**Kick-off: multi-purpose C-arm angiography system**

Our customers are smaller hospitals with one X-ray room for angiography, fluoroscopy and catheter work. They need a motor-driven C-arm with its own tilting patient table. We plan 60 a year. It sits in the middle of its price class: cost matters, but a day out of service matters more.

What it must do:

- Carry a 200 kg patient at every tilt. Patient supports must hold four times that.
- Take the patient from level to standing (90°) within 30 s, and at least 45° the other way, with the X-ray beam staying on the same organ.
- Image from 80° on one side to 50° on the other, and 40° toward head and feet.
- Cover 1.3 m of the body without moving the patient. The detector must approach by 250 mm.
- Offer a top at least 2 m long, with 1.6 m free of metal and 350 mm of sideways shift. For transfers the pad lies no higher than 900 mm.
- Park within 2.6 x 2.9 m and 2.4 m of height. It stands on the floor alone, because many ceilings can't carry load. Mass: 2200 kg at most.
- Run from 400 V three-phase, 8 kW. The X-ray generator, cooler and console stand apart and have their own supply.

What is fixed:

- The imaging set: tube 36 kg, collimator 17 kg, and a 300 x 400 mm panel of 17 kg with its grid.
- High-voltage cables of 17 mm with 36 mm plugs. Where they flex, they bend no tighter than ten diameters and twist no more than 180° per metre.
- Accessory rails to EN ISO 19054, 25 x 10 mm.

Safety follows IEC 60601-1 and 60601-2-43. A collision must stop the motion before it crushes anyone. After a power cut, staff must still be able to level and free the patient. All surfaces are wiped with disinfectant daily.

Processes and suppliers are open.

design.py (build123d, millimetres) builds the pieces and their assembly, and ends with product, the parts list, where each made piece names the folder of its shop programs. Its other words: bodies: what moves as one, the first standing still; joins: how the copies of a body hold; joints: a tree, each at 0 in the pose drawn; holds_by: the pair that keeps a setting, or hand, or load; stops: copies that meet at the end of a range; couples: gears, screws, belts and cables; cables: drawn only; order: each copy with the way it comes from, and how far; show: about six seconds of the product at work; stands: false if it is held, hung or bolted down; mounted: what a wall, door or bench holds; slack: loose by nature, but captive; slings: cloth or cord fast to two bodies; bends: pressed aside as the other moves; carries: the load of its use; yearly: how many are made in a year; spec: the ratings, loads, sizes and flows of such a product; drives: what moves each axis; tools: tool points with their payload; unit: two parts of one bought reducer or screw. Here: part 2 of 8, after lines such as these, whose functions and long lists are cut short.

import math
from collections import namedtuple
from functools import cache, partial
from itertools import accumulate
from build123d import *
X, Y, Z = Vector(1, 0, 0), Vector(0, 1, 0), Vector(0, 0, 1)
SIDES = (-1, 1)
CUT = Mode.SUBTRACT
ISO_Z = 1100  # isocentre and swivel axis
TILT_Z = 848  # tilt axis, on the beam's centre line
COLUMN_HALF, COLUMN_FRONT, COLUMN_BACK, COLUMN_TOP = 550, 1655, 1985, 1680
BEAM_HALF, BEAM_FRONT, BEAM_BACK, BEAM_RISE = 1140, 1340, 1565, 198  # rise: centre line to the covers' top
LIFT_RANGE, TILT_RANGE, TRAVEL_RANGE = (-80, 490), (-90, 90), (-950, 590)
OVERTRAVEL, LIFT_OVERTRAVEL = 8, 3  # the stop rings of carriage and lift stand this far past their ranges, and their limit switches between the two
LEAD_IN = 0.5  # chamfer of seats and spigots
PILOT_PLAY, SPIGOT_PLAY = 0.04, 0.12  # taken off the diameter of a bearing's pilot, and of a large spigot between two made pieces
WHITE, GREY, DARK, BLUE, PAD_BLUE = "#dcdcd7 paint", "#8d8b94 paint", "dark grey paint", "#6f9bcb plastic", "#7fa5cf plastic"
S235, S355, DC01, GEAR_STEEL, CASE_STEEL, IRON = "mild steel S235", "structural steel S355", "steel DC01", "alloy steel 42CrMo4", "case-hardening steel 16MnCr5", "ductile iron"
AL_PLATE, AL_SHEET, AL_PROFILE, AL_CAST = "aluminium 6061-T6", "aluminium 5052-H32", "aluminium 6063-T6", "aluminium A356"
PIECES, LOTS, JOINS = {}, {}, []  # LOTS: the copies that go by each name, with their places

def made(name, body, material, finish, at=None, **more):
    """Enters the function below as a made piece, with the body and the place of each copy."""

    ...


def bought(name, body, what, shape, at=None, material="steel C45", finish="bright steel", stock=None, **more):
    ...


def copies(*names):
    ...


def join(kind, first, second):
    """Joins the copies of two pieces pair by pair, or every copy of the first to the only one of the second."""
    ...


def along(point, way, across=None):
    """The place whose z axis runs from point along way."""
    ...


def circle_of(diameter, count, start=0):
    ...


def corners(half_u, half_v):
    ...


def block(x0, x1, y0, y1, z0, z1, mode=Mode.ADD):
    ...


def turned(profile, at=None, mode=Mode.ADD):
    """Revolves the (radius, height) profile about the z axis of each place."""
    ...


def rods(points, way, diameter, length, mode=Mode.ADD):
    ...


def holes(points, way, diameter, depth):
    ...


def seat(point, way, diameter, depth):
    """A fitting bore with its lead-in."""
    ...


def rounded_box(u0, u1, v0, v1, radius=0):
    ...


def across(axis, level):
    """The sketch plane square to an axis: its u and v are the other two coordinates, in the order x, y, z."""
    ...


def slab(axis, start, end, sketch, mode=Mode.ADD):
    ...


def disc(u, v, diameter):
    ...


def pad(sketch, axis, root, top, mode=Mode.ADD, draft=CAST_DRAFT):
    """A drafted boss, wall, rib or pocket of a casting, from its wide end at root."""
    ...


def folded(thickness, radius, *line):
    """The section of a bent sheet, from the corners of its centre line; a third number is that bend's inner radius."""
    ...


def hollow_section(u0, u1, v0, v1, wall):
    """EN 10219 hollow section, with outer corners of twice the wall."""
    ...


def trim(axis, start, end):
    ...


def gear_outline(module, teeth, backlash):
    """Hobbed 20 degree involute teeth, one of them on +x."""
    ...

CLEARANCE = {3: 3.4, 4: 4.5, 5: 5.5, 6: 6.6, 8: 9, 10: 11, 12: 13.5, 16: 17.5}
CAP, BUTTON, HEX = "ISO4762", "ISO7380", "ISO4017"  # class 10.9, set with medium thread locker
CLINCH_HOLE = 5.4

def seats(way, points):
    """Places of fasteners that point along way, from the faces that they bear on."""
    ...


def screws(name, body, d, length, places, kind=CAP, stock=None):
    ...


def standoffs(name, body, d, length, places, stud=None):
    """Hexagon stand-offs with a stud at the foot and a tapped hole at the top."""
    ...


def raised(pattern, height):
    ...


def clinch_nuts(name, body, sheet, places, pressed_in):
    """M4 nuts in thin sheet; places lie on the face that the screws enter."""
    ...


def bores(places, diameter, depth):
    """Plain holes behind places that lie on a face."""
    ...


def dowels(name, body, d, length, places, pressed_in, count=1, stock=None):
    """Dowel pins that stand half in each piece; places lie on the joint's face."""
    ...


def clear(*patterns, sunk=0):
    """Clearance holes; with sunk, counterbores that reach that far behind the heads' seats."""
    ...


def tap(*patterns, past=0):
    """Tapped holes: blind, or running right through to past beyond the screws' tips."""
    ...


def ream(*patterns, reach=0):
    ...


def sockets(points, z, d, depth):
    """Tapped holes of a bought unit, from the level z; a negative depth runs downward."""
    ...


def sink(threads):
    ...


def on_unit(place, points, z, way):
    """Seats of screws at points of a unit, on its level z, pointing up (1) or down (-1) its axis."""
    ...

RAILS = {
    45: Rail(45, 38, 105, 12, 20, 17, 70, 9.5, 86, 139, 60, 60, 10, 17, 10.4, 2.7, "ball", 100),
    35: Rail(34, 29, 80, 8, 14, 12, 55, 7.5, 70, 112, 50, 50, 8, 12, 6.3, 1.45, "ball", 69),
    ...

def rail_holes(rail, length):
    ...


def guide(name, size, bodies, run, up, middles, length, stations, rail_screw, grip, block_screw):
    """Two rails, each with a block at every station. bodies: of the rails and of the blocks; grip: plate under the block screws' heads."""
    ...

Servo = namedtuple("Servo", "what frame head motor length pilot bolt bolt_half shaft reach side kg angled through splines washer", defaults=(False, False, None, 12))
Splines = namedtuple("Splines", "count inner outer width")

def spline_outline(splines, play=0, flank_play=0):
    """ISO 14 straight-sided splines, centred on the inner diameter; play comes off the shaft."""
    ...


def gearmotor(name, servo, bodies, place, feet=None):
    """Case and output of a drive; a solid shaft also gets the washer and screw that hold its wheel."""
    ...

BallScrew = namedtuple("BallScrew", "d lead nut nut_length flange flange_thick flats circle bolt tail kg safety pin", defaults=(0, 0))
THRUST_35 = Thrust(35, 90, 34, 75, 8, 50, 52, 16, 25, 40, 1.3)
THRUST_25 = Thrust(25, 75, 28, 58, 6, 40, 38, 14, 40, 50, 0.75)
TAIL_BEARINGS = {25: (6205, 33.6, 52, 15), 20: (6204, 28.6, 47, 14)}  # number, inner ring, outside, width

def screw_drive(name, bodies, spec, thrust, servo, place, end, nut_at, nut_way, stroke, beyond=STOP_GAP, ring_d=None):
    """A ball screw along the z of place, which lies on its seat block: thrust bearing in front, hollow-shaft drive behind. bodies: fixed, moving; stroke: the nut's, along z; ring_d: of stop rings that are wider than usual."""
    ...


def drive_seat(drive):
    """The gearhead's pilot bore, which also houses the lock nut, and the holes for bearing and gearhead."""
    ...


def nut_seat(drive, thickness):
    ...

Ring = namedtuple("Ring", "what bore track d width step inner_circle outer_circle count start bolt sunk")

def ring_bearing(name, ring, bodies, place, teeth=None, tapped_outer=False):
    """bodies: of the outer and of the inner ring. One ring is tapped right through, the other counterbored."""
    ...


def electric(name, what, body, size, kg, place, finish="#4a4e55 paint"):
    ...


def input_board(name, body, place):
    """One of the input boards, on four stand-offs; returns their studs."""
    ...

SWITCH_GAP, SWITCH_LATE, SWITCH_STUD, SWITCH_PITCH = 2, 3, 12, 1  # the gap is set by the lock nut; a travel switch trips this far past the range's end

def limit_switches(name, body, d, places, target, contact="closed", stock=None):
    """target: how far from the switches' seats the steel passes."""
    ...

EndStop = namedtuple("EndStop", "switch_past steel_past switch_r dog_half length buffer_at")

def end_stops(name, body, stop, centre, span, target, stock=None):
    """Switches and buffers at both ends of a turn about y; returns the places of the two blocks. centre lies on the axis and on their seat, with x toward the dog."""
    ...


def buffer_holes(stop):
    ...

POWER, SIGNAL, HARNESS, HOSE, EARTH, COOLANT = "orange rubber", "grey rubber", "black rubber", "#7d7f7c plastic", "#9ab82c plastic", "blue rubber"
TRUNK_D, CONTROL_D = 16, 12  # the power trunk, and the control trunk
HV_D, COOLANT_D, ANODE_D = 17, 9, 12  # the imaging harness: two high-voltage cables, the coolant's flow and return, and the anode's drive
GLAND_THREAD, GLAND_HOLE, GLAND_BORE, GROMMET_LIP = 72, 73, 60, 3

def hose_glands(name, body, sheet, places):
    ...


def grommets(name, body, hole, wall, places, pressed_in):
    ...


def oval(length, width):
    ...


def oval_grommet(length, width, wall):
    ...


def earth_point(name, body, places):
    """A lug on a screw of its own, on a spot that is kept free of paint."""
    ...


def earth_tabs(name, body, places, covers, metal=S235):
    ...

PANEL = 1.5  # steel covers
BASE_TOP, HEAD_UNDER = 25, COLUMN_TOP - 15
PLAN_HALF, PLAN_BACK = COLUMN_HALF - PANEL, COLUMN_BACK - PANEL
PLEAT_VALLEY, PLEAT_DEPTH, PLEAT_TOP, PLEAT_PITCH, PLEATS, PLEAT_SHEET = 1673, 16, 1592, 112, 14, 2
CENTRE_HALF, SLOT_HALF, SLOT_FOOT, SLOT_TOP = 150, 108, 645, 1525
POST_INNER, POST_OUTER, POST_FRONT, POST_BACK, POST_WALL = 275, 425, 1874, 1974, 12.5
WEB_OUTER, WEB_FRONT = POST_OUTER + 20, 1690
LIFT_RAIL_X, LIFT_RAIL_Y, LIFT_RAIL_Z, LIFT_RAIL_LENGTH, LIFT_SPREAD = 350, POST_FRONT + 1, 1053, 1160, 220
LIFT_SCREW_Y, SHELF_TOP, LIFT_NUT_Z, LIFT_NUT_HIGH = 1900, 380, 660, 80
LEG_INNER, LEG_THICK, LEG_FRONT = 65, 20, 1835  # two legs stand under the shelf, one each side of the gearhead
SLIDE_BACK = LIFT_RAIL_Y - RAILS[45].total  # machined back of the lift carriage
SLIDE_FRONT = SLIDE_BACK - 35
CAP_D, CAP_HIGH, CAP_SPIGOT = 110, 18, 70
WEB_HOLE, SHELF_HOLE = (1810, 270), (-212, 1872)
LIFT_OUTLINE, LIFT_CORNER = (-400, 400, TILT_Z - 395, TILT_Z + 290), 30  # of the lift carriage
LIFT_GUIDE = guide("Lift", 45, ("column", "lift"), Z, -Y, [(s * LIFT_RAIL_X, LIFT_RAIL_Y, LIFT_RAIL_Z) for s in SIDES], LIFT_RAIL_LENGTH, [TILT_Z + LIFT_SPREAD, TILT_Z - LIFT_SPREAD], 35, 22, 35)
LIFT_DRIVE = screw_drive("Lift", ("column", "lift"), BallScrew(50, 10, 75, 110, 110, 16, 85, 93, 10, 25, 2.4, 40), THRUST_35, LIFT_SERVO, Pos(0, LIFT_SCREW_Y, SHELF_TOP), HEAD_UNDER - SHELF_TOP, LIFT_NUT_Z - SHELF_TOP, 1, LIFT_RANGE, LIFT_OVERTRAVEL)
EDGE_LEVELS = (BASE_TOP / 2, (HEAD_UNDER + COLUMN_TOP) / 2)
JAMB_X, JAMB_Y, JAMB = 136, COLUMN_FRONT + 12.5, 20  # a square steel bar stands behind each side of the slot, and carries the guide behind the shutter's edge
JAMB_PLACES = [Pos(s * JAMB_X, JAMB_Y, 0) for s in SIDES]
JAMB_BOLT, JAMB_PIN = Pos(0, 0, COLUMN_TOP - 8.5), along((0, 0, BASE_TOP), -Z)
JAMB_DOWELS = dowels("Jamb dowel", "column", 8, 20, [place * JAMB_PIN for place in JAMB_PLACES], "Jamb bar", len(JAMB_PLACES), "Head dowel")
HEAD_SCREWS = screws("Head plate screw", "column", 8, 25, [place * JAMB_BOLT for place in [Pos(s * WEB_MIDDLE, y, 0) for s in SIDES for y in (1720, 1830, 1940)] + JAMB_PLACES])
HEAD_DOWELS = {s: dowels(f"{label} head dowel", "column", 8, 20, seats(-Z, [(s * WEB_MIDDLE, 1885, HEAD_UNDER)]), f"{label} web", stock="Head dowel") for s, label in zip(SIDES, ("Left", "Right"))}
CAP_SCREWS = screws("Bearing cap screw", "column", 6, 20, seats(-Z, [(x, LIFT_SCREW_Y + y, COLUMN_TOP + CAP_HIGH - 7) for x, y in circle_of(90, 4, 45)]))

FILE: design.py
SIDE_SCREWS = {s: screws(f"{label} column cover screw", "column", 5, 12, seats(X * -s, [(s * COLUMN_HALF, y, z) for y in (1730, 1930) for z in EDGE_LEVELS]), BUTTON) for s, label in zip(SIDES, ("Left", "Right"))}
BACK_SCREWS = screws("Back cover screw", "column", 5, 12, seats(-Y, [(x, COLUMN_BACK, z) for x in (-480, 0, 480) for z in EDGE_LEVELS]), BUTTON)
PLEAT_MIDDLE, PLEAT_HALF = (CENTRE_HALF + PLAN_HALF) / 2, (PLAN_HALF - CENTRE_HALF) / 2 - 0.5
PLEAT_SCREWS = screws("Pleated panel screw", "column", 4, 10, seats(Y, [(s * PLEAT_MIDDLE + u, COLUMN_FRONT, z) for s in SIDES for u in (-150, 150) for z in EDGE_LEVELS]), BUTTON)
CENTRE_SCREWS = screws("Centre cover screw", "column", 4, 10, seats(Y, [(s * 100, COLUMN_FRONT, z) for s in SIDES for z in EDGE_LEVELS]), BUTTON)
HATCH = (1690, 1890, 40, 428)
HATCH_SCREWS = screws("Hatch screw", "column", 4, 8, seats(X, [(-COLUMN_HALF - PANEL, y, z) for y in (HATCH[0] + 9, HATCH[1] - 9) for z in (HATCH[2] + 30, HATCH[3] - 30)]), BUTTON)
BLIND_Y, BLIND_HALF, BLIND_HEM, CASSETTE, CLOTH = 1658.5, 122, (TILT_Z + 100, TILT_Z + 120), 30, 0.8
BLIND_SCREWS = screws("Blind screw", "column", 5, 16, seats(Z, [(s * 100, BLIND_Y + CASSETTE + 8, HEAD_UNDER - 4) for s in SIDES]))


def on_web(side, y, z):
    return along((side * WEB_OUTER, y, z), X * side, Z)


WEB_SCREWS = {
    -1: [
        electric("Contactor pair", "two mains contactors in series, 400 V 32 A, 24 V coils, with fuses", "column", (110, 100, 90), 1.4, on_web(-1, 1790, 120), "grey plastic"),
        electric("Safety relay", "two-channel safety controller, 24 V, with brake outputs, safe fieldbus and back-off mode", "column", (100, 45, 90), 0.4, on_web(-1, 1725, 320), "yellow plastic"),
        electric("Bus supply", "mains filter and rectifier, 400 V to 560 V DC, 8 kW, with brake chopper", "column", (260, 200, 80), 9, on_web(-1, 1850, 580)),
        electric("Control supply", "power supply 400 V to 24 V 20 A and 48 V 10 A", "column", (200, 120, 70), 2.6, on_web(-1, 1830, 960), "zinc steel"),
        electric("Motion controller", "motion controller with collision model, 24 V, fieldbus master", "column", (200, 140, 60), 1.5, on_web(-1, 1830, 1250)),
        electric("Fuse terminal", "terminal block with electronic fuses: 48 V 10 A; 24 V 8 A for brakes, 6 A for panel and collimator, 2 A for boards and modules; with a coupler for the image fibre", "column", (120, 140, 50), 0.6, on_web(-1, 1830, 1510), "grey plastic"),
    ],
    1: [
        electric("Connector panel", "connector panel: 400 V 32 A, high-voltage pair, anode drive, coolant, image fibre, Ethernet, earth, and the stop loop of console and room", "column", (110, 150, 106), 2.5, on_web(1, 1880, 125), "black plastic"),
        electric("Lift amplifier", "servo amplifier 560 V DC, 6 A, 18 A peak, with brake output, safe torque off, safe direction and safely limited speed", "column", (220, 150, 70), 2.6, on_web(1, 1830, 530)),
        electric("Tilt amplifier", "servo amplifier 560 V DC, 6 A, 18 A peak, with brake output, safe torque off, safe direction and safely limited speed", "column", (220, 150, 70), 2.6, on_web(1, 1830, 980)),
        electric(
            "Rescue battery", "uninterruptible supply: LiFePO4 battery 48 V 6 Ah with charger, protection and thermistor; outputs 24 V, 48 V and, through two contactors, 560 V DC 600 W",
            "column", (240, 150, 90), 7, on_web(1, 1885, 1490),  # beside the upper lift switch
        ),
        input_board("Column", "column", on_web(1, 1830, 1230)),
    ],
}
LIFT_SWITCH_Y, LIFT_SENSED = 1790, 20  # this far from the carriage's end its round corner comes within a switch's range
LIFT_SWITCH_Z = [edge + end + s * (LIFT_OVERTRAVEL / 2 - LIFT_SENSED) for edge, end, s in zip(LIFT_OUTLINE[2:], LIFT_RANGE, SIDES)]
LIFT_SWITCHES = limit_switches("Lift switch", "column", 12, seats(X, [(POST_OUTER, LIFT_SWITCH_Y, z) for z in LIFT_SWITCH_Z]), POST_OUTER - LIFT_OUTLINE[1], "closed and normally open")
TILT_ZONES = {150: 17, 400: 32}  # below each of these lifts the safety relay bars a tilt of more degrees, which keeps the beam off the floor
ZONE_SWITCHES = limit_switches("Lift zone switch", "column", 12, seats(X, [(POST_OUTER, LIFT_SWITCH_Y, LIFT_OUTLINE[3] + lift - LIFT_SENSED) for lift in TILT_ZONES]), POST_OUTER - LIFT_OUTLINE[1], stock="Lift switch")
COLUMN_EARTH = earth_point("Column earth", "column", [on_web(s, 1960, 230) for s in SIDES])


def column_plan():
    return rounded_box(-PLAN_HALF, PLAN_HALF, COLUMN_FRONT + PLEAT_SHEET, PLAN_BACK, 3)


@made("Base plate", "column", S355, DARK)
def make_base_plate():
    with BuildPart() as plate:
        slab(Z, 0, BASE_TOP, column_plan())
        anchors = [(s * x, y, 0) for s in SIDES for x, y in ((495, 1700), (220, 1700), (495, 1860), (495, 1945), (235, 1945), (125, 1945))]  # the overhang lifts the rear eight, by 6 kN at most
        holes(anchors, Z, 26, BASE_TOP)  # for M20 floor anchors in levelling sleeves, which belong to the site
        ream(JAMB_DOWELS, reach=30)
        tap(*SIDE_SCREWS.values(), BACK_SCREWS, PLEAT_SCREWS, CENTRE_SCREWS)
    return plate.part


POST_PLACES = [Pos(s * LIFT_RAIL_X, 0, 0) for s in SIDES]


@made("Post", "column", S355, DARK, POST_PLACES)
def make_post():
    half, rail = (POST_OUTER - POST_INNER) / 2, RAILS[45]
    with BuildPart() as post:
        slab(Z, BASE_TOP, HEAD_UNDER, hollow_section(-half, half, POST_FRONT, POST_BACK, POST_WALL))
        block(-half, half, POST_FRONT, LIFT_RAIL_Y, BASE_TOP, HEAD_UNDER, CUT)  # rail seat, milled after welding
        holes([(0, LIFT_RAIL_Y, LIFT_RAIL_Z + z) for z, _ in rail_holes(rail, LIFT_RAIL_LENGTH)], Y, rail.screw, 2 * POST_WALL)
    return post.part


def column_web(side):
    slab(X, side * POST_OUTER, side * WEB_OUTER, rounded_box(WEB_FRONT, POST_BACK, BASE_TOP, HEAD_UNDER))
    holes([(side * POST_OUTER, *WEB_HOLE)], X * side, 110, 20)
    tap(HEAD_SCREWS)
    ream(HEAD_DOWELS[side])
    tap(*WEB_SCREWS[side], LIFT_SWITCHES, COLUMN_EARTH, past=20)


@made("Left web", "column", S355, DARK)
def make_left_web():
    with BuildPart() as web:
        column_web(-1)
    return web.part


@made("Right web", "column", S355, DARK)
def make_right_web():
    with BuildPart() as web:
        column_web(1)
        tap(ZONE_SWITCHES, past=20)
    return web.part


@made("Drive shelf", "column", S355, DARK)
def make_drive_shelf():
    with BuildPart() as shelf:
        block(-POST_INNER, POST_INNER, SLIDE_BACK + 10, POST_BACK, SHELF_TOP - THRUST_35.seat, SHELF_TOP)
        drive_seat(LIFT_DRIVE)
        holes([(*SHELF_HOLE, SHELF_TOP)], -Z, 90, THRUST_35.seat)
    return shelf.part


@made("Shelf leg", "column", S355, DARK, [Pos(s * (LEG_INNER + LEG_THICK / 2), 0, 0) for s in SIDES])
def make_shelf_leg():
    with BuildPart() as leg:
        block(-LEG_THICK / 2, LEG_THICK / 2, LEG_FRONT, POST_BACK - 10, BASE_TOP, SHELF_TOP - THRUST_35.seat)
    return leg.part


for frame_part in ("Post", "Left web", "Right web", "Shelf leg"):  # MAG fillet welds
    join("weld", frame_part, "Base plate")
JOINS += [["Left web-1", "Post-1", "weld"], ["Right web-1", "Post-2", "weld"]]
join("weld", "Post", "Drive shelf")
join("weld", "Shelf leg", "Drive shelf")


@made("Head plate", "column", S355, WHITE)
def make_head_plate():
    with BuildPart() as plate:
        slab(Z, HEAD_UNDER, COLUMN_TOP, column_plan())
        seat((0, LIFT_SCREW_Y, COLUMN_TOP), -Z, CAP_SPIGOT, COLUMN_TOP - HEAD_UNDER)
        clear(HEAD_SCREWS, sunk=10)
        ream(*HEAD_DOWELS.values(), reach=30)
        tap(CAP_SCREWS, BLIND_SCREWS, past=10)
        tap(*SIDE_SCREWS.values(), BACK_SCREWS, PLEAT_SCREWS, CENTRE_SCREWS)
    return plate.part


@made("Bearing cap", "column", AL_PLATE, GREY)
def make_bearing_cap():
    r, top, place = (CAP_SPIGOT - PILOT_PLAY) / 2, COLUMN_TOP + CAP_HIGH, Pos(0, LIFT_SCREW_Y, 0)
    with BuildPart() as cap:
        turned([(0, HEAD_UNDER), (r - LEAD_IN, HEAD_UNDER), (r, HEAD_UNDER + LEAD_IN), (r, COLUMN_TOP), (CAP_D / 2, COLUMN_TOP), (CAP_D / 2, top - 2), (CAP_D / 2 - 2, top), (0, top)], place)
        seat((0, LIFT_SCREW_Y, HEAD_UNDER), Z, TAIL_BEARINGS[25][2], 20)
        clear(CAP_SCREWS, sunk=8)
    return cap.part


BACK_RETURN = 30
HATCH_NUTS = clinch_nuts("Hatch nut", "column", PANEL, raised(HATCH_SCREWS, -PANEL), ["Left column cover"] * 4)
COLUMN_GLANDS = hose_glands("Column gland", "column", PANEL, [along((COLUMN_HALF, y, 970), X, -Y) * Rot(0, 0, turn) for y, turn in ((1722, 0), (1928, -30))])
COVER_TABS = earth_tabs(
    "Earth tab", "column", [along((-PLAN_HALF, 1940, 300), X), along((PLAN_HALF, 1950, 330), -X), along((480, PLAN_BACK, 420), -Y)], ["Left column cover", "Right column cover", "Back cover"]
)


def column_side(side):
    x, y = side * (COLUMN_HALF - PANEL / 2), COLUMN_BACK - PANEL / 2
    slab(Z, 0, COLUMN_TOP, folded(PANEL, 2, (x, COLUMN_FRONT), (x, y), (side * (COLUMN_HALF - BACK_RETURN), y)))
    clear(SIDE_SCREWS[side])


@made("Left column cover", "column", DC01, WHITE)
def make_left_column_cover():
    with BuildPart() as cover:
        column_side(-1)
        slab(X, -COLUMN_HALF, -PLAN_HALF, rounded_box(HATCH[0] + 20, HATCH[1] - 20, HATCH[2] + 15, HATCH[3] - 15, 8), CUT)
        bores(HATCH_NUTS, CLINCH_HOLE, PANEL)
    return cover.part


@made("Right column cover", "column", DC01, WHITE)
def make_right_column_cover():
    with BuildPart() as cover:
        column_side(1)
        slab(X, PLAN_HALF, COLUMN_HALF, rounded_box(1802, 1958, 66, 184, 3), CUT)  # window for the connector panel
        bores(COLUMN_GLANDS, GLAND_HOLE, PANEL)
    return cover.part


@made("Hatch", "column", DC01, WHITE)
def make_hatch():
    with BuildPart() as hatch:
        slab(X, -COLUMN_HALF - PANEL, -COLUMN_HALF, rounded_box(*HATCH, 6))
        clear(HATCH_SCREWS)
    return hatch.part


@made("Back cover", "column", DC01, WHITE)
def make_back_cover():
    half = COLUMN_HALF - BACK_RETURN - 1
    with BuildPart() as cover:
        slab(Y, PLAN_BACK, COLUMN_BACK, rounded_box(-half, half, 0, COLUMN_TOP))
        with BuildSketch(across(Y, COLUMN_BACK)):  # air comes in at the foot and leaves at the head
            with Locations(*[(s * 482, z) for s in SIDES for z in (250, 1520)]):
                with GridLocations(1, 14, 1, 8):
                    SlotOverall(56, 6)
        extrude(amount=PANEL, mode=CUT)
        clear(BACK_SCREWS)
    return cover.part


@made("Pleated panel", "column", AL_SHEET, WHITE, [Pos(s * PLEAT_MIDDLE, 0, 0) for s in SIDES])
def make_pleated_panel():
    crest = COLUMN_FRONT + PLEAT_SHEET / 2
    levels = [PLEAT_TOP - k * PLEAT_PITCH for k in range(PLEATS - 1)]
    pleats = [(crest + PLEAT_DEPTH * (k % 2 == 0), z) for k, z in enumerate(levels)]
    with BuildPart() as panel:
        slab(X, -PLEAT_HALF, PLEAT_HALF, folded(PLEAT_SHEET, 3, (crest, COLUMN_TOP), (crest, HEAD_UNDER - 6), *pleats, (crest, levels[-1] - PLEAT_PITCH), (crest, 0)))
        holes([(u, COLUMN_FRONT, z) for u in (-150, 150) for z in EDGE_LEVELS], Y, CLEARANCE[4], PLEAT_SHEET)
    return panel.part


REST_Y, REST_WIDTH, REST_LENGTH = PLEAT_VALLEY + 1, 18, 4 * PLEAT_PITCH + 20  # a panel that is pushed rests its valleys on the centre cover's lip and on two ledges
REST_LEVELS = [PLEAT_TOP - k * PLEAT_PITCH for k in (2, 8)]  # above and below the hose glands
REST_PLACES = [Pos(s * PLAN_HALF, REST_Y, z) * Rot(0, 90 + 90 * s, 0) for z in REST_LEVELS for s in SIDES]


@made("Panel ledge", "column", DC01, WHITE, REST_PLACES)
def make_panel_ledge():
    middle = PANEL / 2
    with BuildPart() as ledge:
        slab(Z, -REST_LENGTH / 2, REST_LENGTH / 2, folded(PANEL, 2, (REST_WIDTH, middle), (middle, middle), (middle, REST_WIDTH)))
    return ledge.part


JOINS += [[ledge, f"{label} column cover-1", "weld"] for ledge, label in zip(copies("Panel ledge"), ("Left", "Right") * 2)]  # spot welds


@made("Centre cover", "column", AL_SHEET, WHITE)
def make_centre_cover():
    x, y = CENTRE_HALF - PLEAT_SHEET / 2, COLUMN_FRONT + PLEAT_SHEET / 2
    tip, lip = CENTRE_HALF + REST_WIDTH, REST_Y + PLEAT_SHEET / 2
    with BuildPart() as cover:
        slab(Z, 0, COLUMN_TOP, folded(PLEAT_SHEET, 2, (-tip, lip), (-x, lip), (-x, y), (x, y), (x, lip), (tip, lip)))
        for low, high in ((0, BASE_TOP + 1), (HEAD_UNDER - 1, COLUMN_TOP)):  # the flanges stop short of the plates
            for s in SIDES:
                block(s * (CENTRE_HALF - 4), s * tip, COLUMN_FRONT, REST_Y + PLEAT_SHEET, low, high, CUT)
        slab(Y, COLUMN_FRONT, COLUMN_FRONT + PLEAT_SHEET, rounded_box(-SLOT_HALF, SLOT_HALF, SLOT_FOOT, SLOT_TOP, 3), CUT)
        for s in SIDES:  # the seam between head and jambs, which stay joined at their flanges
            block(s * (SLOT_HALF - 4), s * (CENTRE_HALF - 8), COLUMN_FRONT, COLUMN_FRONT + PLEAT_SHEET, SLOT_TOP - 2, SLOT_TOP, CUT)
        clear(CENTRE_SCREWS)
    return cover.part


def blind_cassette():
    with BuildPart() as cassette:
        slab(X, -BLIND_HALF - 3, BLIND_HALF + 3, rounded_box(BLIND_Y - 1, BLIND_Y + CASSETTE, HEAD_UNDER - CASSETTE, HEAD_UNDER, 1))
        block(-110, 110, BLIND_Y + 5, BLIND_Y + CASSETTE + 16, HEAD_UNDER - 4, HEAD_UNDER)  # fixing flange
        clear(BLIND_SCREWS)
    return cassette.part


def blind_cloth(x0, x1, y, z0, z1):
    with BuildPart() as cloth:
        block(x0, x1, y, y + CLOTH, z0, z1)
    return cloth.part


def hem_bar(sizes, bolts):
    with BuildPart() as bar:
        block(*sizes)
        clear(bolts)
    return bar.part


def roller_blind(name, width, bodies, finish, cassette, cloth, bar):
    """bodies: of the cassette, and of the hem bar."""
    what = f"spring roller cover, {width} wide, coated fabric, with hem bar"
    bought(f"{name} cassette", bodies[0], what, cassette, None, AL_PROFILE, "aluminium", grams=round(1.8 * width))
    bought(name, bodies[0], what, partial(blind_cloth, *cloth), None, "fabric", finish, flexible=True)
    bought(f"{name} hem bar", bodies[1], what, bar, None, AL_PROFILE, "aluminium")
    JOINS.extend([f"{name}-1", f"{name} {end}-1", "glue"] for end in ("cassette", "hem bar"))  # its maker bonds the cloth to roller and bar
    SLINGS.append([f"{name}-1", *bodies])


SLINGS = []
SHUTTER_Y, SHUTTER_SHEET = 1663, 2  # the blind lies in front of the shutter's upper edge, and keeps fingers from it
HEM_SCREWS = screws("Hem bar screw", "lift", 4, 10, seats(Y, [(s * 85, BLIND_Y, sum(BLIND_HEM) / 2) for s in SIDES]), BUTTON)
HEM_NUTS = clinch_nuts("Shutter nut", "lift", SHUTTER_SHEET, raised(HEM_SCREWS, BLIND_Y - SHUTTER_Y), ["Shutter"] * 2)
roller_blind(
    "Blind", 2 * BLIND_HALF, ("column", "lift"), "#b9b8c2 plastic", blind_cassette, (-BLIND_HALF, BLIND_HALF, BLIND_Y, BLIND_HEM[1], HEAD_UNDER - CASSETTE),
    partial(hem_bar, (-BLIND_HALF, BLIND_HALF, BLIND_Y, SHUTTER_Y, *BLIND_HEM), HEM_SCREWS),
)
# The shutter's edges run 0.5 in front of two guides: 100 N anywhere in the slot moves it back by 4 at most, and the hub's screws stand 21 behind it
GUIDE_WIDTH, GUIDE_DEEP, GUIDE_LENGTH, GUIDE_MIDDLE = 16, 12, 1540, 810
GUIDE_Y, GUIDE_LEVELS = (JAMB - GUIDE_DEEP) / 2, [k * 360 for k in range(-2, 3)]
GUIDE_PLACES = [place * Pos(-s * JAMB / 2, GUIDE_Y, GUIDE_MIDDLE) * Rot(0, 90 - 90 * s, 0) for place, s in zip(JAMB_PLACES, SIDES)]
GUIDE_BOLTS = seats(X, [(5 - GUIDE_WIDTH, 0, z) for z in GUIDE_LEVELS])
GUIDE_SCREWS = screws("Shutter guide screw", "column", 4, 20, [place * bolt for place in GUIDE_PLACES for bolt in GUIDE_BOLTS])


@made("Jamb bar", "column", S235, DARK, JAMB_PLACES)
def make_jamb_bar():
    with BuildPart() as bar:
        block(-JAMB / 2, JAMB / 2, -JAMB / 2, JAMB / 2, BASE_TOP, HEAD_UNDER)
        holes([(-JAMB / 2, GUIDE_Y, GUIDE_MIDDLE + z) for z in GUIDE_LEVELS], X, GUIDE_SCREWS.d, JAMB)
        tap(HEAD_SCREWS._replace(places=[JAMB_BOLT]))
        ream(JAMB_DOWELS._replace(places=[JAMB_PIN]))
    return bar.part


@made("Shutter guide", "column", AL_PLATE, "aluminium", GUIDE_PLACES)
def make_shutter_guide():
    with BuildPart() as bar:
        block(-GUIDE_WIDTH, 0, -GUIDE_DEEP / 2, GUIDE_DEEP / 2, -GUIDE_LENGTH / 2, GUIDE_LENGTH / 2)
        clear(GUIDE_SCREWS._replace(places=GUIDE_BOLTS), sunk=6)
    return bar.part


# ================================================================ lift carriage and tilt (A2)
TILT_MODULE, TILT_TEETH, TILT_PINION_TEETH, TILT_BACKLASH = 6, 98, 17, 0.2
TILT_RING = Ring("slewing ring 600 x 400 x 49, four-point contact, 98 hardened outer teeth module 6, sealed", 400, 490, 600, 44, 5, 438, 536, 24, 7.5, 16, 17)
RING_FRONT = SLIDE_FRONT - TILT_RING.width - TILT_RING.step
HUB_FRONT, HUB_D = RING_FRONT - 25, 566
NECK_D, NECK_BORE, NECK_SPIGOT, NECK_CIRCLE, NECK_FRONT = 190, 100, 120, 148, BEAM_BACK + 25
TILT_MESH = -360 * 16 / TILT_TEETH  # the pinion faces a tooth of the ring at this angle
TILT_CENTRES = TILT_MODULE * (TILT_TEETH + TILT_PINION_TEETH) / 2

TILT_PINION_X, TILT_PINION_Z = TILT_CENTRES * math.cos(math.radians(TILT_MESH)), TILT_Z + TILT_CENTRES * math.sin(math.radians(TILT_MESH))
TILT_PLACE = along((0, RING_FRONT, TILT_Z), Y, X)  # the ring has no pilot: it is shifted on its screws to set the mesh
TILT_SPLINES = Splines(8, 46, 54, 9)  # ISO 14 8 x 46 x 54: 35 MPa on the flanks at rest, 68 at the rated torque, which the amplifier doesn't exceed
TILT_SERVO = Servo(
    "servo motor 1.5 kW 400 V with two brakes, encoder and 500:1 right-angle gearbox with splined shaft", 170, 150, 100, 230, 100, 12, 68, TILT_SPLINES.outer,
    (SLIDE_BACK - SLIDE_FRONT + 3, SLIDE_BACK - RING_FRONT), 0, 38, through=True, splines=TILT_SPLINES,
)
TILT_MOTOR_PLACE = along((TILT_PINION_X, SLIDE_BACK, TILT_PINION_Z), -Y, Z)
ring_bearing("Tilt", TILT_RING, ("beam", "lift"), TILT_PLACE, (TILT_MODULE, TILT_TEETH, TILT_BACKLASH), tapped_outer=True)
gearmotor("Tilt", TILT_SERVO, ("lift", "tilt pinion"), TILT_MOTOR_PLACE)
TILT_RING_SCREWS = screws("Tilt ring screw", "lift", 16, 50, on_unit(TILT_PLACE, circle_of(TILT_RING.inner_circle, 24, 7.5), TILT_RING.step + TILT_RING.sunk, 1))
HUB_SCREWS = screws("Hub disc screw", "beam", 16, 50, on_unit(TILT_PLACE, circle_of(TILT_RING.outer_circle, 24, 7.5), HUB_FRONT - RING_FRONT, 1), HEX)
TILT_MOTOR_SCREWS = screws("Tilt motor screw", "lift", 12, 170, on_unit(TILT_MOTOR_PLACE, corners(TILT_SERVO.bolt_half, TILT_SERVO.bolt_half), -TILT_SERVO.head, 1))
NECK_POINTS = [(x, TILT_Z + z) for x, z in circle_of(NECK_CIRCLE, 12, 15)]
NECK_REAR_SCREWS = screws("Neck rear screw", "beam", 16, 50, seats(-Y, [(x, RING_FRONT, z) for x, z in NECK_POINTS]))
NECK_FRONT_SCREWS = screws("Neck front screw", "beam", 16, 65, seats(Y, [(x, BEAM_BACK - 12.5, z) for x, z in NECK_POINTS]))
# At each end of the neck the spigot centres, one dowel clocks, and the grip of the twelve screws carries the torque
NECK_DOWELS = {y: dowels(f"Neck {label} dowel", "beam", 12, 24, seats(way, [(NECK_CIRCLE / 2, y, TILT_Z)]), "Neck", stock="Neck dowel") for label, y, way in (("rear", HUB_FRONT, -Y), ("front", NECK_FRONT, Y))}
LIFT_BRACKET_SCREWS = screws("Lift bracket screw", "lift", 16, 40, seats(Y, [(s * 55, SLIDE_BACK - 18, LIFT_NUT_Z + z) for s in SIDES for z in (20, 62)]))
SHUTTER_STUDS = standoffs("Shutter stand-off", "lift", 6, SLIDE_FRONT - SHUTTER_Y - SHUTTER_SHEET, seats(Y, [(x, SLIDE_FRONT, z) for x in (-90, 30) for z in (478, 522)]))
SHUTTER_SCREWS = screws("Shutter screw", "lift", 6, 12, raised(SHUTTER_STUDS, SLIDE_FRONT - SHUTTER_Y), BUTTON)
CARRIAGE_PARTING, CARRIAGE_SLAB = SLIDE_BACK - 6, 23
LIFT_GATE = LIFT_OUTLINE[3] + 3
# The tilt's dog is a lug on the hub disc; each block reaches over the ring's teeth with a nose
TILT_STOP, LUG_R = EndStop(0.5, 3, 309, 25, 110, (300, 65)), 315
TILT_STOP_R, TILT_STOP_HIGH, TILT_STOP_NOSE = (286, 304, 386), 80, 28  # radii of nose, foot and back
TILT_STOP_PLACES, TILT_SWITCHES = end_stops("Tilt", "lift", TILT_STOP, along((0, SLIDE_FRONT, TILT_Z), -Y, Z), TILT_RANGE, SLIDE_FRONT - RING_FRONT)
TILT_STOP_ROWS, TILT_STOP_PAD = (327, 366), (290, 392, TILT_Z - 162, TILT_Z - 12)
TILT_STOP_BOLTS, TILT_STOP_PIN = seats(-Z, [(r, s * 35, 38) for r in TILT_STOP_ROWS for s in SIDES]), Pos(TILT_STOP_ROWS[0], 0, 0)
TILT_STOP_SCREWS = screws("Tilt stop screw", "lift", 16, 65, [place * bolt for place in TILT_STOP_PLACES for bolt in TILT_STOP_BOLTS])
TILT_STOP_DOWELS = dowels("Tilt stop dowel", "lift", 12, 24, [place * TILT_STOP_PIN for place in TILT_STOP_PLACES], "Lift carriage", stock="Neck dowel")


def lift_carriage_pads():
    """Outlines of the machined pads on the carriage's back and front."""
    blocks = [rounded_box(s * LIFT_RAIL_X - 46, s * LIFT_RAIL_X + 46, TILT_Z + t * LIFT_SPREAD - 58, TILT_Z + t * LIFT_SPREAD + 58, 8) for s in SIDES for t in SIDES]
    gearbox = rounded_box(TILT_PINION_X - 88, TILT_PINION_X + 88, TILT_PINION_Z - 88, TILT_PINION_Z + 88, 8)
    bracket = rounded_box(-78, 78, LIFT_NUT_Z - 4, LIFT_NUT_Z + LIFT_NUT_HIGH + 4, 8)
    stops = [rounded_box(*sorted(s * x for x in TILT_STOP_PAD[:2]), *TILT_STOP_PAD[2:], 8) for s in SIDES]
    return [*blocks, gearbox, bracket], [disc(0, TILT_Z, TILT_RING.track), rounded_box(-110, 50, 462, 538, 8), *stops]


def lift_carriage_casting(stock=0):
    back, front = lift_carriage_pads()
    with BuildPart() as casting:
        pad(rounded_box(*LIFT_OUTLINE, LIFT_CORNER), Y, CARRIAGE_PARTING, CARRIAGE_PARTING - CARRIAGE_SLAB)
        for sketch in back:
            pad(sketch, Y, CARRIAGE_PARTING, SLIDE_BACK + stock)
        for sketch in front:
            pad(sketch, Y, CARRIAGE_PARTING - CARRIAGE_SLAB, SLIDE_FRONT - stock)
        pad(rounded_box(-50, 50, LIFT_OUTLINE[3] - 20, LIFT_GATE + 2, 3), Y, CARRIAGE_PARTING, CARRIAGE_PARTING - CARRIAGE_SLAB)  # takes the gate
        if not stock:
            trim(Z, 0, LIFT_GATE)
        turned([(0, CARRIAGE_PARTING - 50), (67, CARRIAGE_PARTING - 50), (65, CARRIAGE_PARTING), (0, CARRIAGE_PARTING)], along((0, 0, TILT_Z), Y), CUT)
    return casting.part


@made("Lift carriage", "lift", IRON, DARK)
def make_lift_carriage():
    with BuildPart() as carriage:
        add(lift_carriage_casting())
        seat(TILT_MOTOR_PLACE.position, -Y, TILT_SERVO.pilot, SLIDE_BACK - SLIDE_FRONT)
        clear(LIFT_GUIDE.block_screws, LIFT_BRACKET_SCREWS, sunk=20)
        tap(TILT_RING_SCREWS, TILT_MOTOR_SCREWS, SHUTTER_STUDS, TILT_STOP_SCREWS, TILT_SWITCHES, past=30)
        ream(TILT_STOP_DOWELS, reach=40)
    return carriage.part


@made("Tilt stop", "lift", S355, "blackened steel", TILT_STOP_PLACES)
def make_tilt_stop():
    (nose, foot, rear), half = TILT_STOP_R, TILT_STOP.length / 2
    with BuildPart() as stop:
        block(nose, rear, -half, half, 0, TILT_STOP_HIGH)
        block(nose, foot, -half, half, 0, TILT_STOP_HIGH - TILT_STOP_NOSE, CUT)
        buffer_holes(TILT_STOP)
        clear(TILT_STOP_SCREWS._replace(places=TILT_STOP_BOLTS), sunk=50)
        ream(TILT_STOP_DOWELS._replace(places=[TILT_STOP_PIN]))
    return stop.part


@made("Lift nut bracket", "lift", S355, "blackened steel")
def make_lift_nut_bracket():
    with BuildPart() as bracket:
        block(-72, 72, SLIDE_BACK, LIFT_SCREW_Y + 55, LIFT_NUT_Z, LIFT_NUT_Z + LIFT_NUT_HIGH)
        nut_seat(LIFT_DRIVE, LIFT_NUT_HIGH)
        tap(LIFT_BRACKET_SCREWS)
    return bracket.part


def pinion(module, teeth, backlash, servo, turn, front=None):
    """A pinion from the shaft's shoulder to just past its end, or to front; its teeth are turned by turn from the first spline."""
    shoulder, face = servo.reach[0], servo.reach[1] + 1
    slab(Z, shoulder, front or face, Rot(0, 0, turn) * gear_outline(module, teeth, backlash))
    seat((0, 0, shoulder), Z, servo.splines.inner, face - shoulder)
    slab(Z, shoulder, face, spline_outline(servo.splines), CUT)


TILT_PINION_TURN = (TILT_MESH + 90 + 180 / TILT_PINION_TEETH) % (360 / TILT_PINION_TEETH)


@made("Tilt pinion", "tilt pinion", GEAR_STEEL, "blackened steel", TILT_MOTOR_PLACE)
def make_tilt_pinion():
    with BuildPart() as wheel:
        pinion(TILT_MODULE, TILT_PINION_TEETH, TILT_BACKLASH, TILT_SERVO, TILT_PINION_TURN)
    return wheel.part


@made("Hub disc", "beam", S355, DARK)
def make_hub_disc():
    with BuildPart() as hub:
        rods([(0, HUB_FRONT, TILT_Z)], Y, HUB_D, RING_FRONT - HUB_FRONT)
        block(-TILT_STOP.dog_half, TILT_STOP.dog_half, HUB_FRONT, RING_FRONT, TILT_Z, TILT_Z + LUG_R)
        fillet(hub.edges().filter_by(Axis.Y).sort_by_distance((0, HUB_FRONT, TILT_Z + HUB_D / 2)).filter_by(lambda edge: abs(edge.center().X) > 1)[:2], 3)
        seat((0, HUB_FRONT, TILT_Z), Y, NECK_SPIGOT, RING_FRONT - HUB_FRONT)
        clear(HUB_SCREWS, NECK_REAR_SCREWS)
        ream(NECK_DOWELS[HUB_FRONT], reach=30)
    return hub.part


@made("Neck", "beam", S355, WHITE)
def make_neck():
    spigot, bore = (NECK_SPIGOT - SPIGOT_PLAY) / 2, NECK_BORE / 2
    half = lambda y, way: [(bore, y + way * 6), (spigot - 1, y + way * 6), (spigot, y + way * 5), (spigot, y), (NECK_D / 2 - 1, y), (NECK_D / 2, y - way)]
    with BuildPart() as neck:
        turned([*half(NECK_FRONT, -1), *half(HUB_FRONT, 1)[::-1]], along((0, 0, TILT_Z), Y))
        tap(NECK_REAR_SCREWS, NECK_FRONT_SCREWS)
        ream(*NECK_DOWELS.values())
    return neck.part


@made("Shutter", "lift", AL_SHEET, WHITE)
def make_shutter():
    with BuildPart() as shutter:
        slab(Y, SHUTTER_Y, SHUTTER_Y + SHUTTER_SHEET, rounded_box(-BLIND_HALF, BLIND_HALF, SLOT_FOOT - LIFT_RANGE[1] - 20, TILT_Z + 220, 5))
        holes([(0, SHUTTER_Y, TILT_Z)], Y, NECK_D + 6, SHUTTER_SHEET)
        clear(SHUTTER_SCREWS)
        bores(HEM_NUTS, CLINCH_HOLE, SHUTTER_SHEET)
    return shutter.part


# ================================================================ beam and C-arm travel (A3)
TUBE_HALF, TUBE_FRONT, TUBE_RISE, TUBE_WALL = BEAM_HALF - 20, BEAM_BACK - 100, 150, 12.5
PAD_FRONT, PAD_RISE, PAD_HALF, PAD_END = TUBE_FRONT - 30, 105, 20, 805
SADDLE_BACK = PAD_FRONT - RAILS[35].total
SADDLE_FRONT, SADDLE_HALF, SADDLE_RISE = SADDLE_BACK - 25, 136, 297  # the rim of the carriage's guard gives way to 2 short of it
TRAVEL_RAIL_X, TRAVEL_RAIL_LENGTH, TRAVEL_SPREAD = -168, 1870, 88
TRAVEL_SCREW_Y, TRAVEL_SEAT_X, TRAVEL_TAIL_X, TRAVEL_NUT_HALF = 1419, 770, -1098, 40
TRAVEL_RING_D = 58  # a stop ring takes the run-on from full speed, and has room to bulge in the nut housing's bore
HUB_PLATE, HUB_CORNER = (250, 115), 80  # half length and half height; the energy chain's bend passes round its corners
TABLE_SEAT_X, TABLE_SEAT_HALF, UPRIGHT_PLATE_BACK = (890, 1050), 20, 1345
TUBE_MIDDLE, TUBE_TOP, HOSE_X, BEAM_OUTLET = (TUBE_FRONT + BEAM_BACK) / 2, TILT_Z + TUBE_RISE, (885, 1065), (860, TUBE_FRONT, TILT_Z + 72)
TRUNK_INLET, HARNESS_INLET, HARNESS_SLOT = -193, -400, (90, 46)  # the lines leave the tube through its underside
FACING, PAD_FACING = 1, 5  # stock on seats that are milled after welding; that of the rail pads also takes up the tube's bow
SCREW_SEAT_Y = TUBE_FRONT + 2  # the seats of the ball screw's two blocks are milled in one set-up with the rail pads

TRAVEL_SERVO = Servo("servo motor 1.5 kW 400 V with brake, encoder and 5:1 hollow-shaft planetary gearhead", 90, 80, 90, 190, 46, 6, 37, -16, None, None, 10)
TRAVEL_GUIDE = guide("Travel", 35, ("beam", "carriage"), X, -Y, [(TRAVEL_RAIL_X, PAD_FRONT, TILT_Z + s * PAD_RISE) for s in SIDES], TRAVEL_RAIL_LENGTH, [TRAVEL_SPREAD, -TRAVEL_SPREAD], 40, 16, 25)
TRAVEL_DRIVE = screw_drive("Travel", ("beam", "carriage"), BallScrew(40, 20, 63, 90, 93, 14, 70, 78, 8, 20, 1.5, 40), THRUST_25, TRAVEL_SERVO, along((TRAVEL_SEAT_X, TRAVEL_SCREW_Y, TILT_Z), -X, Z), TRAVEL_SEAT_X - TRAVEL_TAIL_X, TRAVEL_SEAT_X - TRAVEL_NUT_HALF, 1, [-x for x in TRAVEL_RANGE], OVERTRAVEL, TRAVEL_RING_D)
TRAVEL_SEAT_SCREWS = screws("Travel seat screw", "beam", 10, 90, seats(Y, [(TRAVEL_SEAT_X + 20, TUBE_FRONT - 78, TILT_Z + s * 60) for s in SIDES]))
TRAVEL_TAIL_SCREWS = screws("Travel tail screw", "beam", 8, 80, seats(Y, [(TRAVEL_TAIL_X - 10, TUBE_FRONT - 68, TILT_Z + s * 42) for s in SIDES]))
TRAVEL_NUT_SCREWS = screws("Travel housing screw", "carriage", 10, 35, seats(Y, [(x, SADDLE_BACK - 14, TILT_Z + z) for x, z in corners(20, 52)]))
BAND_SHEET = 2
BAND_STUDS = standoffs("Band stand-off", "beam", 6, PAD_FRONT - BEAM_FRONT - BAND_SHEET, seats(Y, [(x, PAD_FRONT, TILT_Z + s * PAD_RISE) for x in (-1110, 790) for s in SIDES]))
BAND_SCREWS = screws("Band screw", "beam", 6, 12, raised(BAND_STUDS, PAD_FRONT - BEAM_FRONT), BUTTON)
REAR_POINTS = [(x, s * 105) for x in (600, 840, 1080) for s in SIDES]  # clear of the column, for the driver
REAR_SCREWS = screws("Rear cover screw", "beam", 5, 12, seats(-Y, [(s * x, BEAM_BACK + PANEL, TILT_Z + z) for s in SIDES for x, z in REAR_POINTS]), BUTTON)
END_POINTS = [(y, z) for y in (TUBE_FRONT + TUBE_WALL / 2, BEAM_BACK - TUBE_WALL / 2) for z in (-75, 75)]
END_CAP_SCREWS = screws("End cap screw", "beam", 6, 25, [p for s in SIDES for p in seats(X * -s, [(s * (BEAM_HALF - 7), y, TILT_Z + z) for y, z in END_POINTS])])
UPRIGHT_SCREWS = screws("Upright screw", "beam", 16, 35, seats(Y, [(x, UPRIGHT_PLATE_BACK - 8, TILT_Z + s * PAD_RISE) for x in (915, 970, 1025) for s in SIDES]))
TRAVEL_SWITCH_X = [end + s * (TRAVEL_SPREAD + 0.375 * RAILS[35].block_length + SWITCH_LATE) for end, s in zip(TRAVEL_RANGE, SIDES)]  # they sense the leading block
TRAVEL_SWITCH_Z = TILT_Z + PAD_RISE - PAD_HALF - 12  # room for a socket spanner; the pad's stitch welds leave these two places free
TRAVEL_SWITCHES = limit_switches("Travel switch", "beam", 8, seats(Y, [(x, TUBE_FRONT, TRAVEL_SWITCH_Z) for x in TRAVEL_SWITCH_X]), TUBE_FRONT - PAD_FRONT + RAILS[35].gap)
# The two hoses enter on top of the beam, behind the upright: that side faces the column's glands as the table stands up, so no hose has to pass between beam and column
BEAM_GLANDS = hose_glands("Beam gland", "beam", PANEL, [Pos(x, TUBE_MIDDLE - 5, TILT_Z + BEAM_RISE) * Rot(0, 0, turn) for x, turn in zip(HOSE_X, (20, 45))])
BEAM_WAYS = grommets("Beam grommet", "beam", 46, TUBE_WALL, [along(BEAM_OUTLET, -Y), along((TRUNK_INLET, TUBE_MIDDLE, TILT_Z - TUBE_RISE), -Z)], ["Beam-1"] * 2)
HARNESS_WAYS = [Pos(HOSE_X[1] - 20, TUBE_MIDDLE, TUBE_TOP), along((HARNESS_INLET, TUBE_MIDDLE, TILT_Z - TUBE_RISE), -Z, X)]  # a 36 high-voltage plug passes beside the first 17 cable; the other lines follow
bought("Harness grommet", "beam", f"oval push-in cable grommet {HARNESS_SLOT[0]} x {HARNESS_SLOT[1]}, split", partial(oval_grommet, *HARNESS_SLOT, TUBE_WALL), HARNESS_WAYS, "rubber EPDM", "black rubber")
JOINS += [[bush, "Beam-1", "press"] for bush in copies("Harness grommet")]
SCREW_SEATS = [(TRAVEL_SEAT_X - 10, TRAVEL_SEAT_X + THRUST_25.seat + 10, 78), (TRAVEL_TAIL_X - 40, TRAVEL_TAIL_X + 10, 58)]  # from, to, half height
BEAM_TOOLING = [(x, TUBE_FRONT, TILT_Z + z) for x, z in corners(980, 45)]  # hold the weldment on the router
TILT_SENSOR = electric("Tilt sensor", "two-channel safety inclinometer, full circle, 0.3 degrees, 24 V", "beam", (60, 44, 30), 0.2, Pos(700, TUBE_MIDDLE, TUBE_TOP), "yellow plastic")

# One closed energy chain stands on edge between beam and column, and takes harness and trunks to the carriage. Its bend has ten diameters of a high-voltage cable
CHAIN_R, CHAIN_PITCH, CHAIN_LINKS, CHAIN_ROOM, CHAIN_SIZE = 175, 50, 27, (42, 52), (54, 60)  # inside and outside: along the pins, and across the bend
CHAIN_Y, CLIP_X, CLIP_HALF, CLIP_BOLT = BEAM_BACK + 34, (90, 300), 15, 21.5  # the fixed end bracket, and the moving one
TROUGH_OFF, TROUGH_SHEET, TONGUE = 63, 2, 5  # the trough stands this far off the tube; the moving bracket hangs under the tow duct's tongue
TROUGH_FLOOR, TROUGH_WALL = TILT_Z - TUBE_RISE - TROUGH_OFF, BEAM_BACK + TROUGH_OFF
CHAIN_LOW = TROUGH_FLOOR + CHAIN_SIZE[1] / 2
CHAIN_HIGH, CHAIN_BEND = CHAIN_LOW + 2 * CHAIN_R, (CHAIN_LINKS * CHAIN_PITCH - math.pi * CHAIN_R + sum(CLIP_X)) / 2 + CLIP_HALF  # the bend rolls half as far as the carriage
CLIP_BODIES, CLIP_PLACES = ["beam", "carriage"], [along((CLIP_X[0], CHAIN_Y, CHAIN_LOW), Z, -X), along((CLIP_X[1], CHAIN_Y, CHAIN_HIGH), -Z, X)]
CLIP_POINTS = [(s * 8, CLIP_BOLT) for s in SIDES]  # away from the trough's bend
CLIP_SOCKETS = sockets(CLIP_POINTS, -CHAIN_SIZE[1] / 2, 5, 12)
CLIP_SCREWS = screws(
    "Chain clamp screw", [body for body in CLIP_BODIES for _ in SIDES], 5, 12,
    [bolt for place, grip in zip(CLIP_PLACES, (TROUGH_SHEET, TONGUE)) for bolt in on_unit(place, CLIP_POINTS, -CHAIN_SIZE[1] / 2 - grip, 1)],
)
# Lanes: diameter, finish, and place along the pins and toward the bend's middle. The high-voltage pair lies side by side at the pins' level, and separators part all seven lines
CHAIN_HARNESS, HARNESS_RISE = [*((HV_D, HARNESS, s * 10, -7) for s in SIDES), *((COOLANT_D, COOLANT, s * 12, 8.5) for s in SIDES), (ANODE_D, POWER, 0, 10)], 9
CHAIN_TRUNKS = [(TRUNK_D, POWER, -7, -17), (CONTROL_D, SIGNAL, 9, -15)]
TROUGH_ENDS, TROUGH_STEP, TROUGH_TOP = (-130, TUBE_HALF), (150, TILT_Z - 128), CHAIN_HIGH - 35  # its wall is low where it passes under the neck
TROUGH_STUDS = standoffs(
    "Trough stand-off", "beam", 6, TROUGH_OFF,
    seats(Z, [(x, BEAM_BACK - 33, TILT_Z - TUBE_RISE) for x in (200, 640, 1080)]) + seats(-Y, [(HUB_PLATE[0] + 16, BEAM_BACK, TILT_Z), (TUBE_HALF - 15, BEAM_BACK, TILT_Z + 117)]),
)
TROUGH_SCREWS = screws("Trough screw", "beam", 6, 12, raised(TROUGH_STUDS, TROUGH_OFF + TROUGH_SHEET), BUTTON)


def chain_section():
    return rounded_box(*(s * size / 2 for size in CHAIN_SIZE for s in SIDES), 2)


def chain_clamp():
    """An end bracket, whose stacked jaws grip each line; they are drawn as one."""
    with BuildPart() as clamp:
        slab(X, -CLIP_HALF, CLIP_HALF, chain_section())
        for lanes, rise in ((CHAIN_HARNESS, HARNESS_RISE), (CHAIN_TRUNKS, 0)):
            for d, _, u, v in lanes:
                holes([(-CLIP_HALF, u, rise + v)], X, d, 2 * CLIP_HALF)
        sink(CLIP_SOCKETS)
    return clamp.part


def energy_chain():
    """The run that lies in the trough; its bend and its moving run are drawn with the cables, and its separators are left out."""
    start, (along_pins, across_bend) = CLIP_X[0] + CLIP_HALF, CHAIN_ROOM
    with BuildPart() as chain:
        slab(X, start, CHAIN_BEND, chain_section())
        block(start, CHAIN_BEND, -along_pins / 2, along_pins / 2, -across_bend / 2, across_bend / 2, CUT)
    return chain.part


CHAIN_SET = (
    f"closed energy chain, {CHAIN_LINKS} links of {CHAIN_PITCH}, inside {CHAIN_ROOM[0]} x {CHAIN_ROOM[1]}, outside {CHAIN_SIZE[0]} x {CHAIN_SIZE[1]}, radius {CHAIN_R}, "
    "lids that snap open, separators and two shelves, two end brackets with strain relief"
)
bought("Chain clamp", CLIP_BODIES, CHAIN_SET, chain_clamp, CLIP_PLACES, finish="zinc steel", threads=CLIP_SOCKETS)
bought("Energy chain", "beam", CHAIN_SET, energy_chain, Pos(0, CHAIN_Y, CHAIN_LOW), "PA6-GF30", HOSE, grams=1500)


@made("Beam", "beam", S355, DARK)
def make_beam():
    with BuildPart() as beam:
        slab(X, -TUBE_HALF, TUBE_HALF, hollow_section(TUBE_FRONT, BEAM_BACK, TILT_Z - TUBE_RISE, TILT_Z + TUBE_RISE, TUBE_WALL))
        holes([(x, TUBE_FRONT, z) for x, z in NECK_POINTS], Y, 28, TUBE_WALL)  # ways in for the neck's screws
        holes(BEAM_TOOLING, Y, CLEARANCE[6], BEAM_BACK - TUBE_FRONT)
        bores(BEAM_WAYS, 46, TUBE_WALL)
        for place in HARNESS_WAYS:
            extrude(place * oval(*HARNESS_SLOT), amount=-TUBE_WALL, mode=CUT)
        for x0, x1, rise in SCREW_SEATS:
            slab(Y, TUBE_FRONT, SCREW_SEAT_Y, rounded_box(x0, x1, TILT_Z - rise, TILT_Z + rise, 9), CUT)
        clear(NECK_FRONT_SCREWS)
        tap(TRAVEL_SEAT_SCREWS, TRAVEL_TAIL_SCREWS, REAR_SCREWS, TRAVEL_SWITCHES, TROUGH_STUDS, TILT_SENSOR, past=8)
        tap(END_CAP_SCREWS)
    return beam.part


@made("Rail pad", "beam", S355, DARK, [Pos(0, 0, TILT_Z + s * PAD_RISE) for s in SIDES])
def make_rail_pad():
    rail = RAILS[35]
    with BuildPart() as bar:
        block(-TUBE_HALF, PAD_END, PAD_FRONT, TUBE_FRONT, -PAD_HALF, PAD_HALF)
        holes([(TRAVEL_RAIL_X + x, PAD_FRONT, 0) for x, _ in rail_holes(rail, TRAVEL_RAIL_LENGTH)], Y, rail.screw, TUBE_FRONT - PAD_FRONT)
        holes([(p.position.X, PAD_FRONT, 0) for p in BAND_STUDS.places[::2]], Y, BAND_STUDS.d, TUBE_FRONT - PAD_FRONT)
    return bar.part


@made("Hub plate", "beam", S355, WHITE)
def make_hub_plate():
    with BuildPart() as plate:
        slab(Y, BEAM_BACK, NECK_FRONT, rounded_box(-HUB_PLATE[0], HUB_PLATE[0], TILT_Z - HUB_PLATE[1], TILT_Z + HUB_PLATE[1], HUB_CORNER))
        seat((0, NECK_FRONT, TILT_Z), -Y, NECK_SPIGOT, NECK_FRONT - BEAM_BACK)
        clear(NECK_FRONT_SCREWS)
        ream(NECK_DOWELS[NECK_FRONT], reach=30)
    return plate.part


@made("Table seat", "beam", S355, DARK, [Pos(0, 0, TILT_Z + s * PAD_RISE) for s in SIDES])
def make_table_seat():
    with BuildPart() as bar:
        block(*TABLE_SEAT_X, UPRIGHT_PLATE_BACK, TUBE_FRONT, -TABLE_SEAT_HALF, TABLE_SEAT_HALF)
        tap(UPRIGHT_SCREWS._replace(places=[Pos(0, 0, PAD_RISE - TILT_Z) * p for p in UPRIGHT_SCREWS.places[::2]]))
    return bar.part


for beam_part in ("Rail pad", "Hub plate", "Table seat"):  # MAG fillet welds
    join("weld", beam_part, "Beam")


@made("Chain trough", "beam", DC01, WHITE)
def make_chain_trough():
    y, z = TROUGH_WALL + TROUGH_SHEET / 2, TROUGH_FLOOR - TROUGH_SHEET / 2
    with BuildPart() as trough:  # its floor carries the chain's lower run, and its wall keeps hoses and hands from the bend
        slab(X, *TROUGH_ENDS, folded(TROUGH_SHEET, 2, (y, TROUGH_TOP), (y, z), (BEAM_BACK - 45, z)))
        slab(Y, TROUGH_WALL, TROUGH_WALL + TROUGH_SHEET, rounded_box(-TUBE_HALF, *TROUGH_STEP, ISO_Z, 20), CUT)
        clear(TROUGH_SCREWS, CLIP_SCREWS)
    return trough.part


@made("Travel seat", "beam", S355, "blackened steel")
def make_travel_seat():
    with BuildPart() as holder:
        block(TRAVEL_SEAT_X, TRAVEL_SEAT_X + THRUST_25.seat, TUBE_FRONT - 90, SCREW_SEAT_Y, TILT_Z - 75, TILT_Z + 75)
        drive_seat(TRAVEL_DRIVE)
        clear(TRAVEL_SEAT_SCREWS, sunk=15)
    return holder.part

@made("Travel tail block", "beam", AL_PLATE, "aluminium")
def make_travel_tail_block():
    with BuildPart() as holder:
        block(TRAVEL_TAIL_X - 20, TRAVEL_TAIL_X, TUBE_FRONT - 80, SCREW_SEAT_Y, TILT_Z - 55, TILT_Z + 55)
        seat((TRAVEL_TAIL_X, TRAVEL_SCREW_Y, TILT_Z), -X, TAIL_BEARINGS[20][2], 20)
        clear(TRAVEL_TAIL_SCREWS, sunk=15)
    return holder.part


@made("Travel nut housing", "carriage", S355, "blackened steel")
def make_travel_nut_housing():
    with BuildPart() as holder:
        block(-TRAVEL_NUT_HALF, TRAVEL_NUT_HALF, SADDLE_BACK, SADDLE_BACK + 80, TILT_Z - 65, TILT_Z + 65)
        nut_seat(TRAVEL_DRIVE, 2 * TRAVEL_NUT_HALF)
        tap(TRAVEL_NUT_SCREWS)
    return holder.part


BAND_RETURN, TRIM_HIGH, TRIM_THICK = 12, 62, 3
BAND_LEG = 20  # the band is held only at its ends: an open hem stiffens each edge
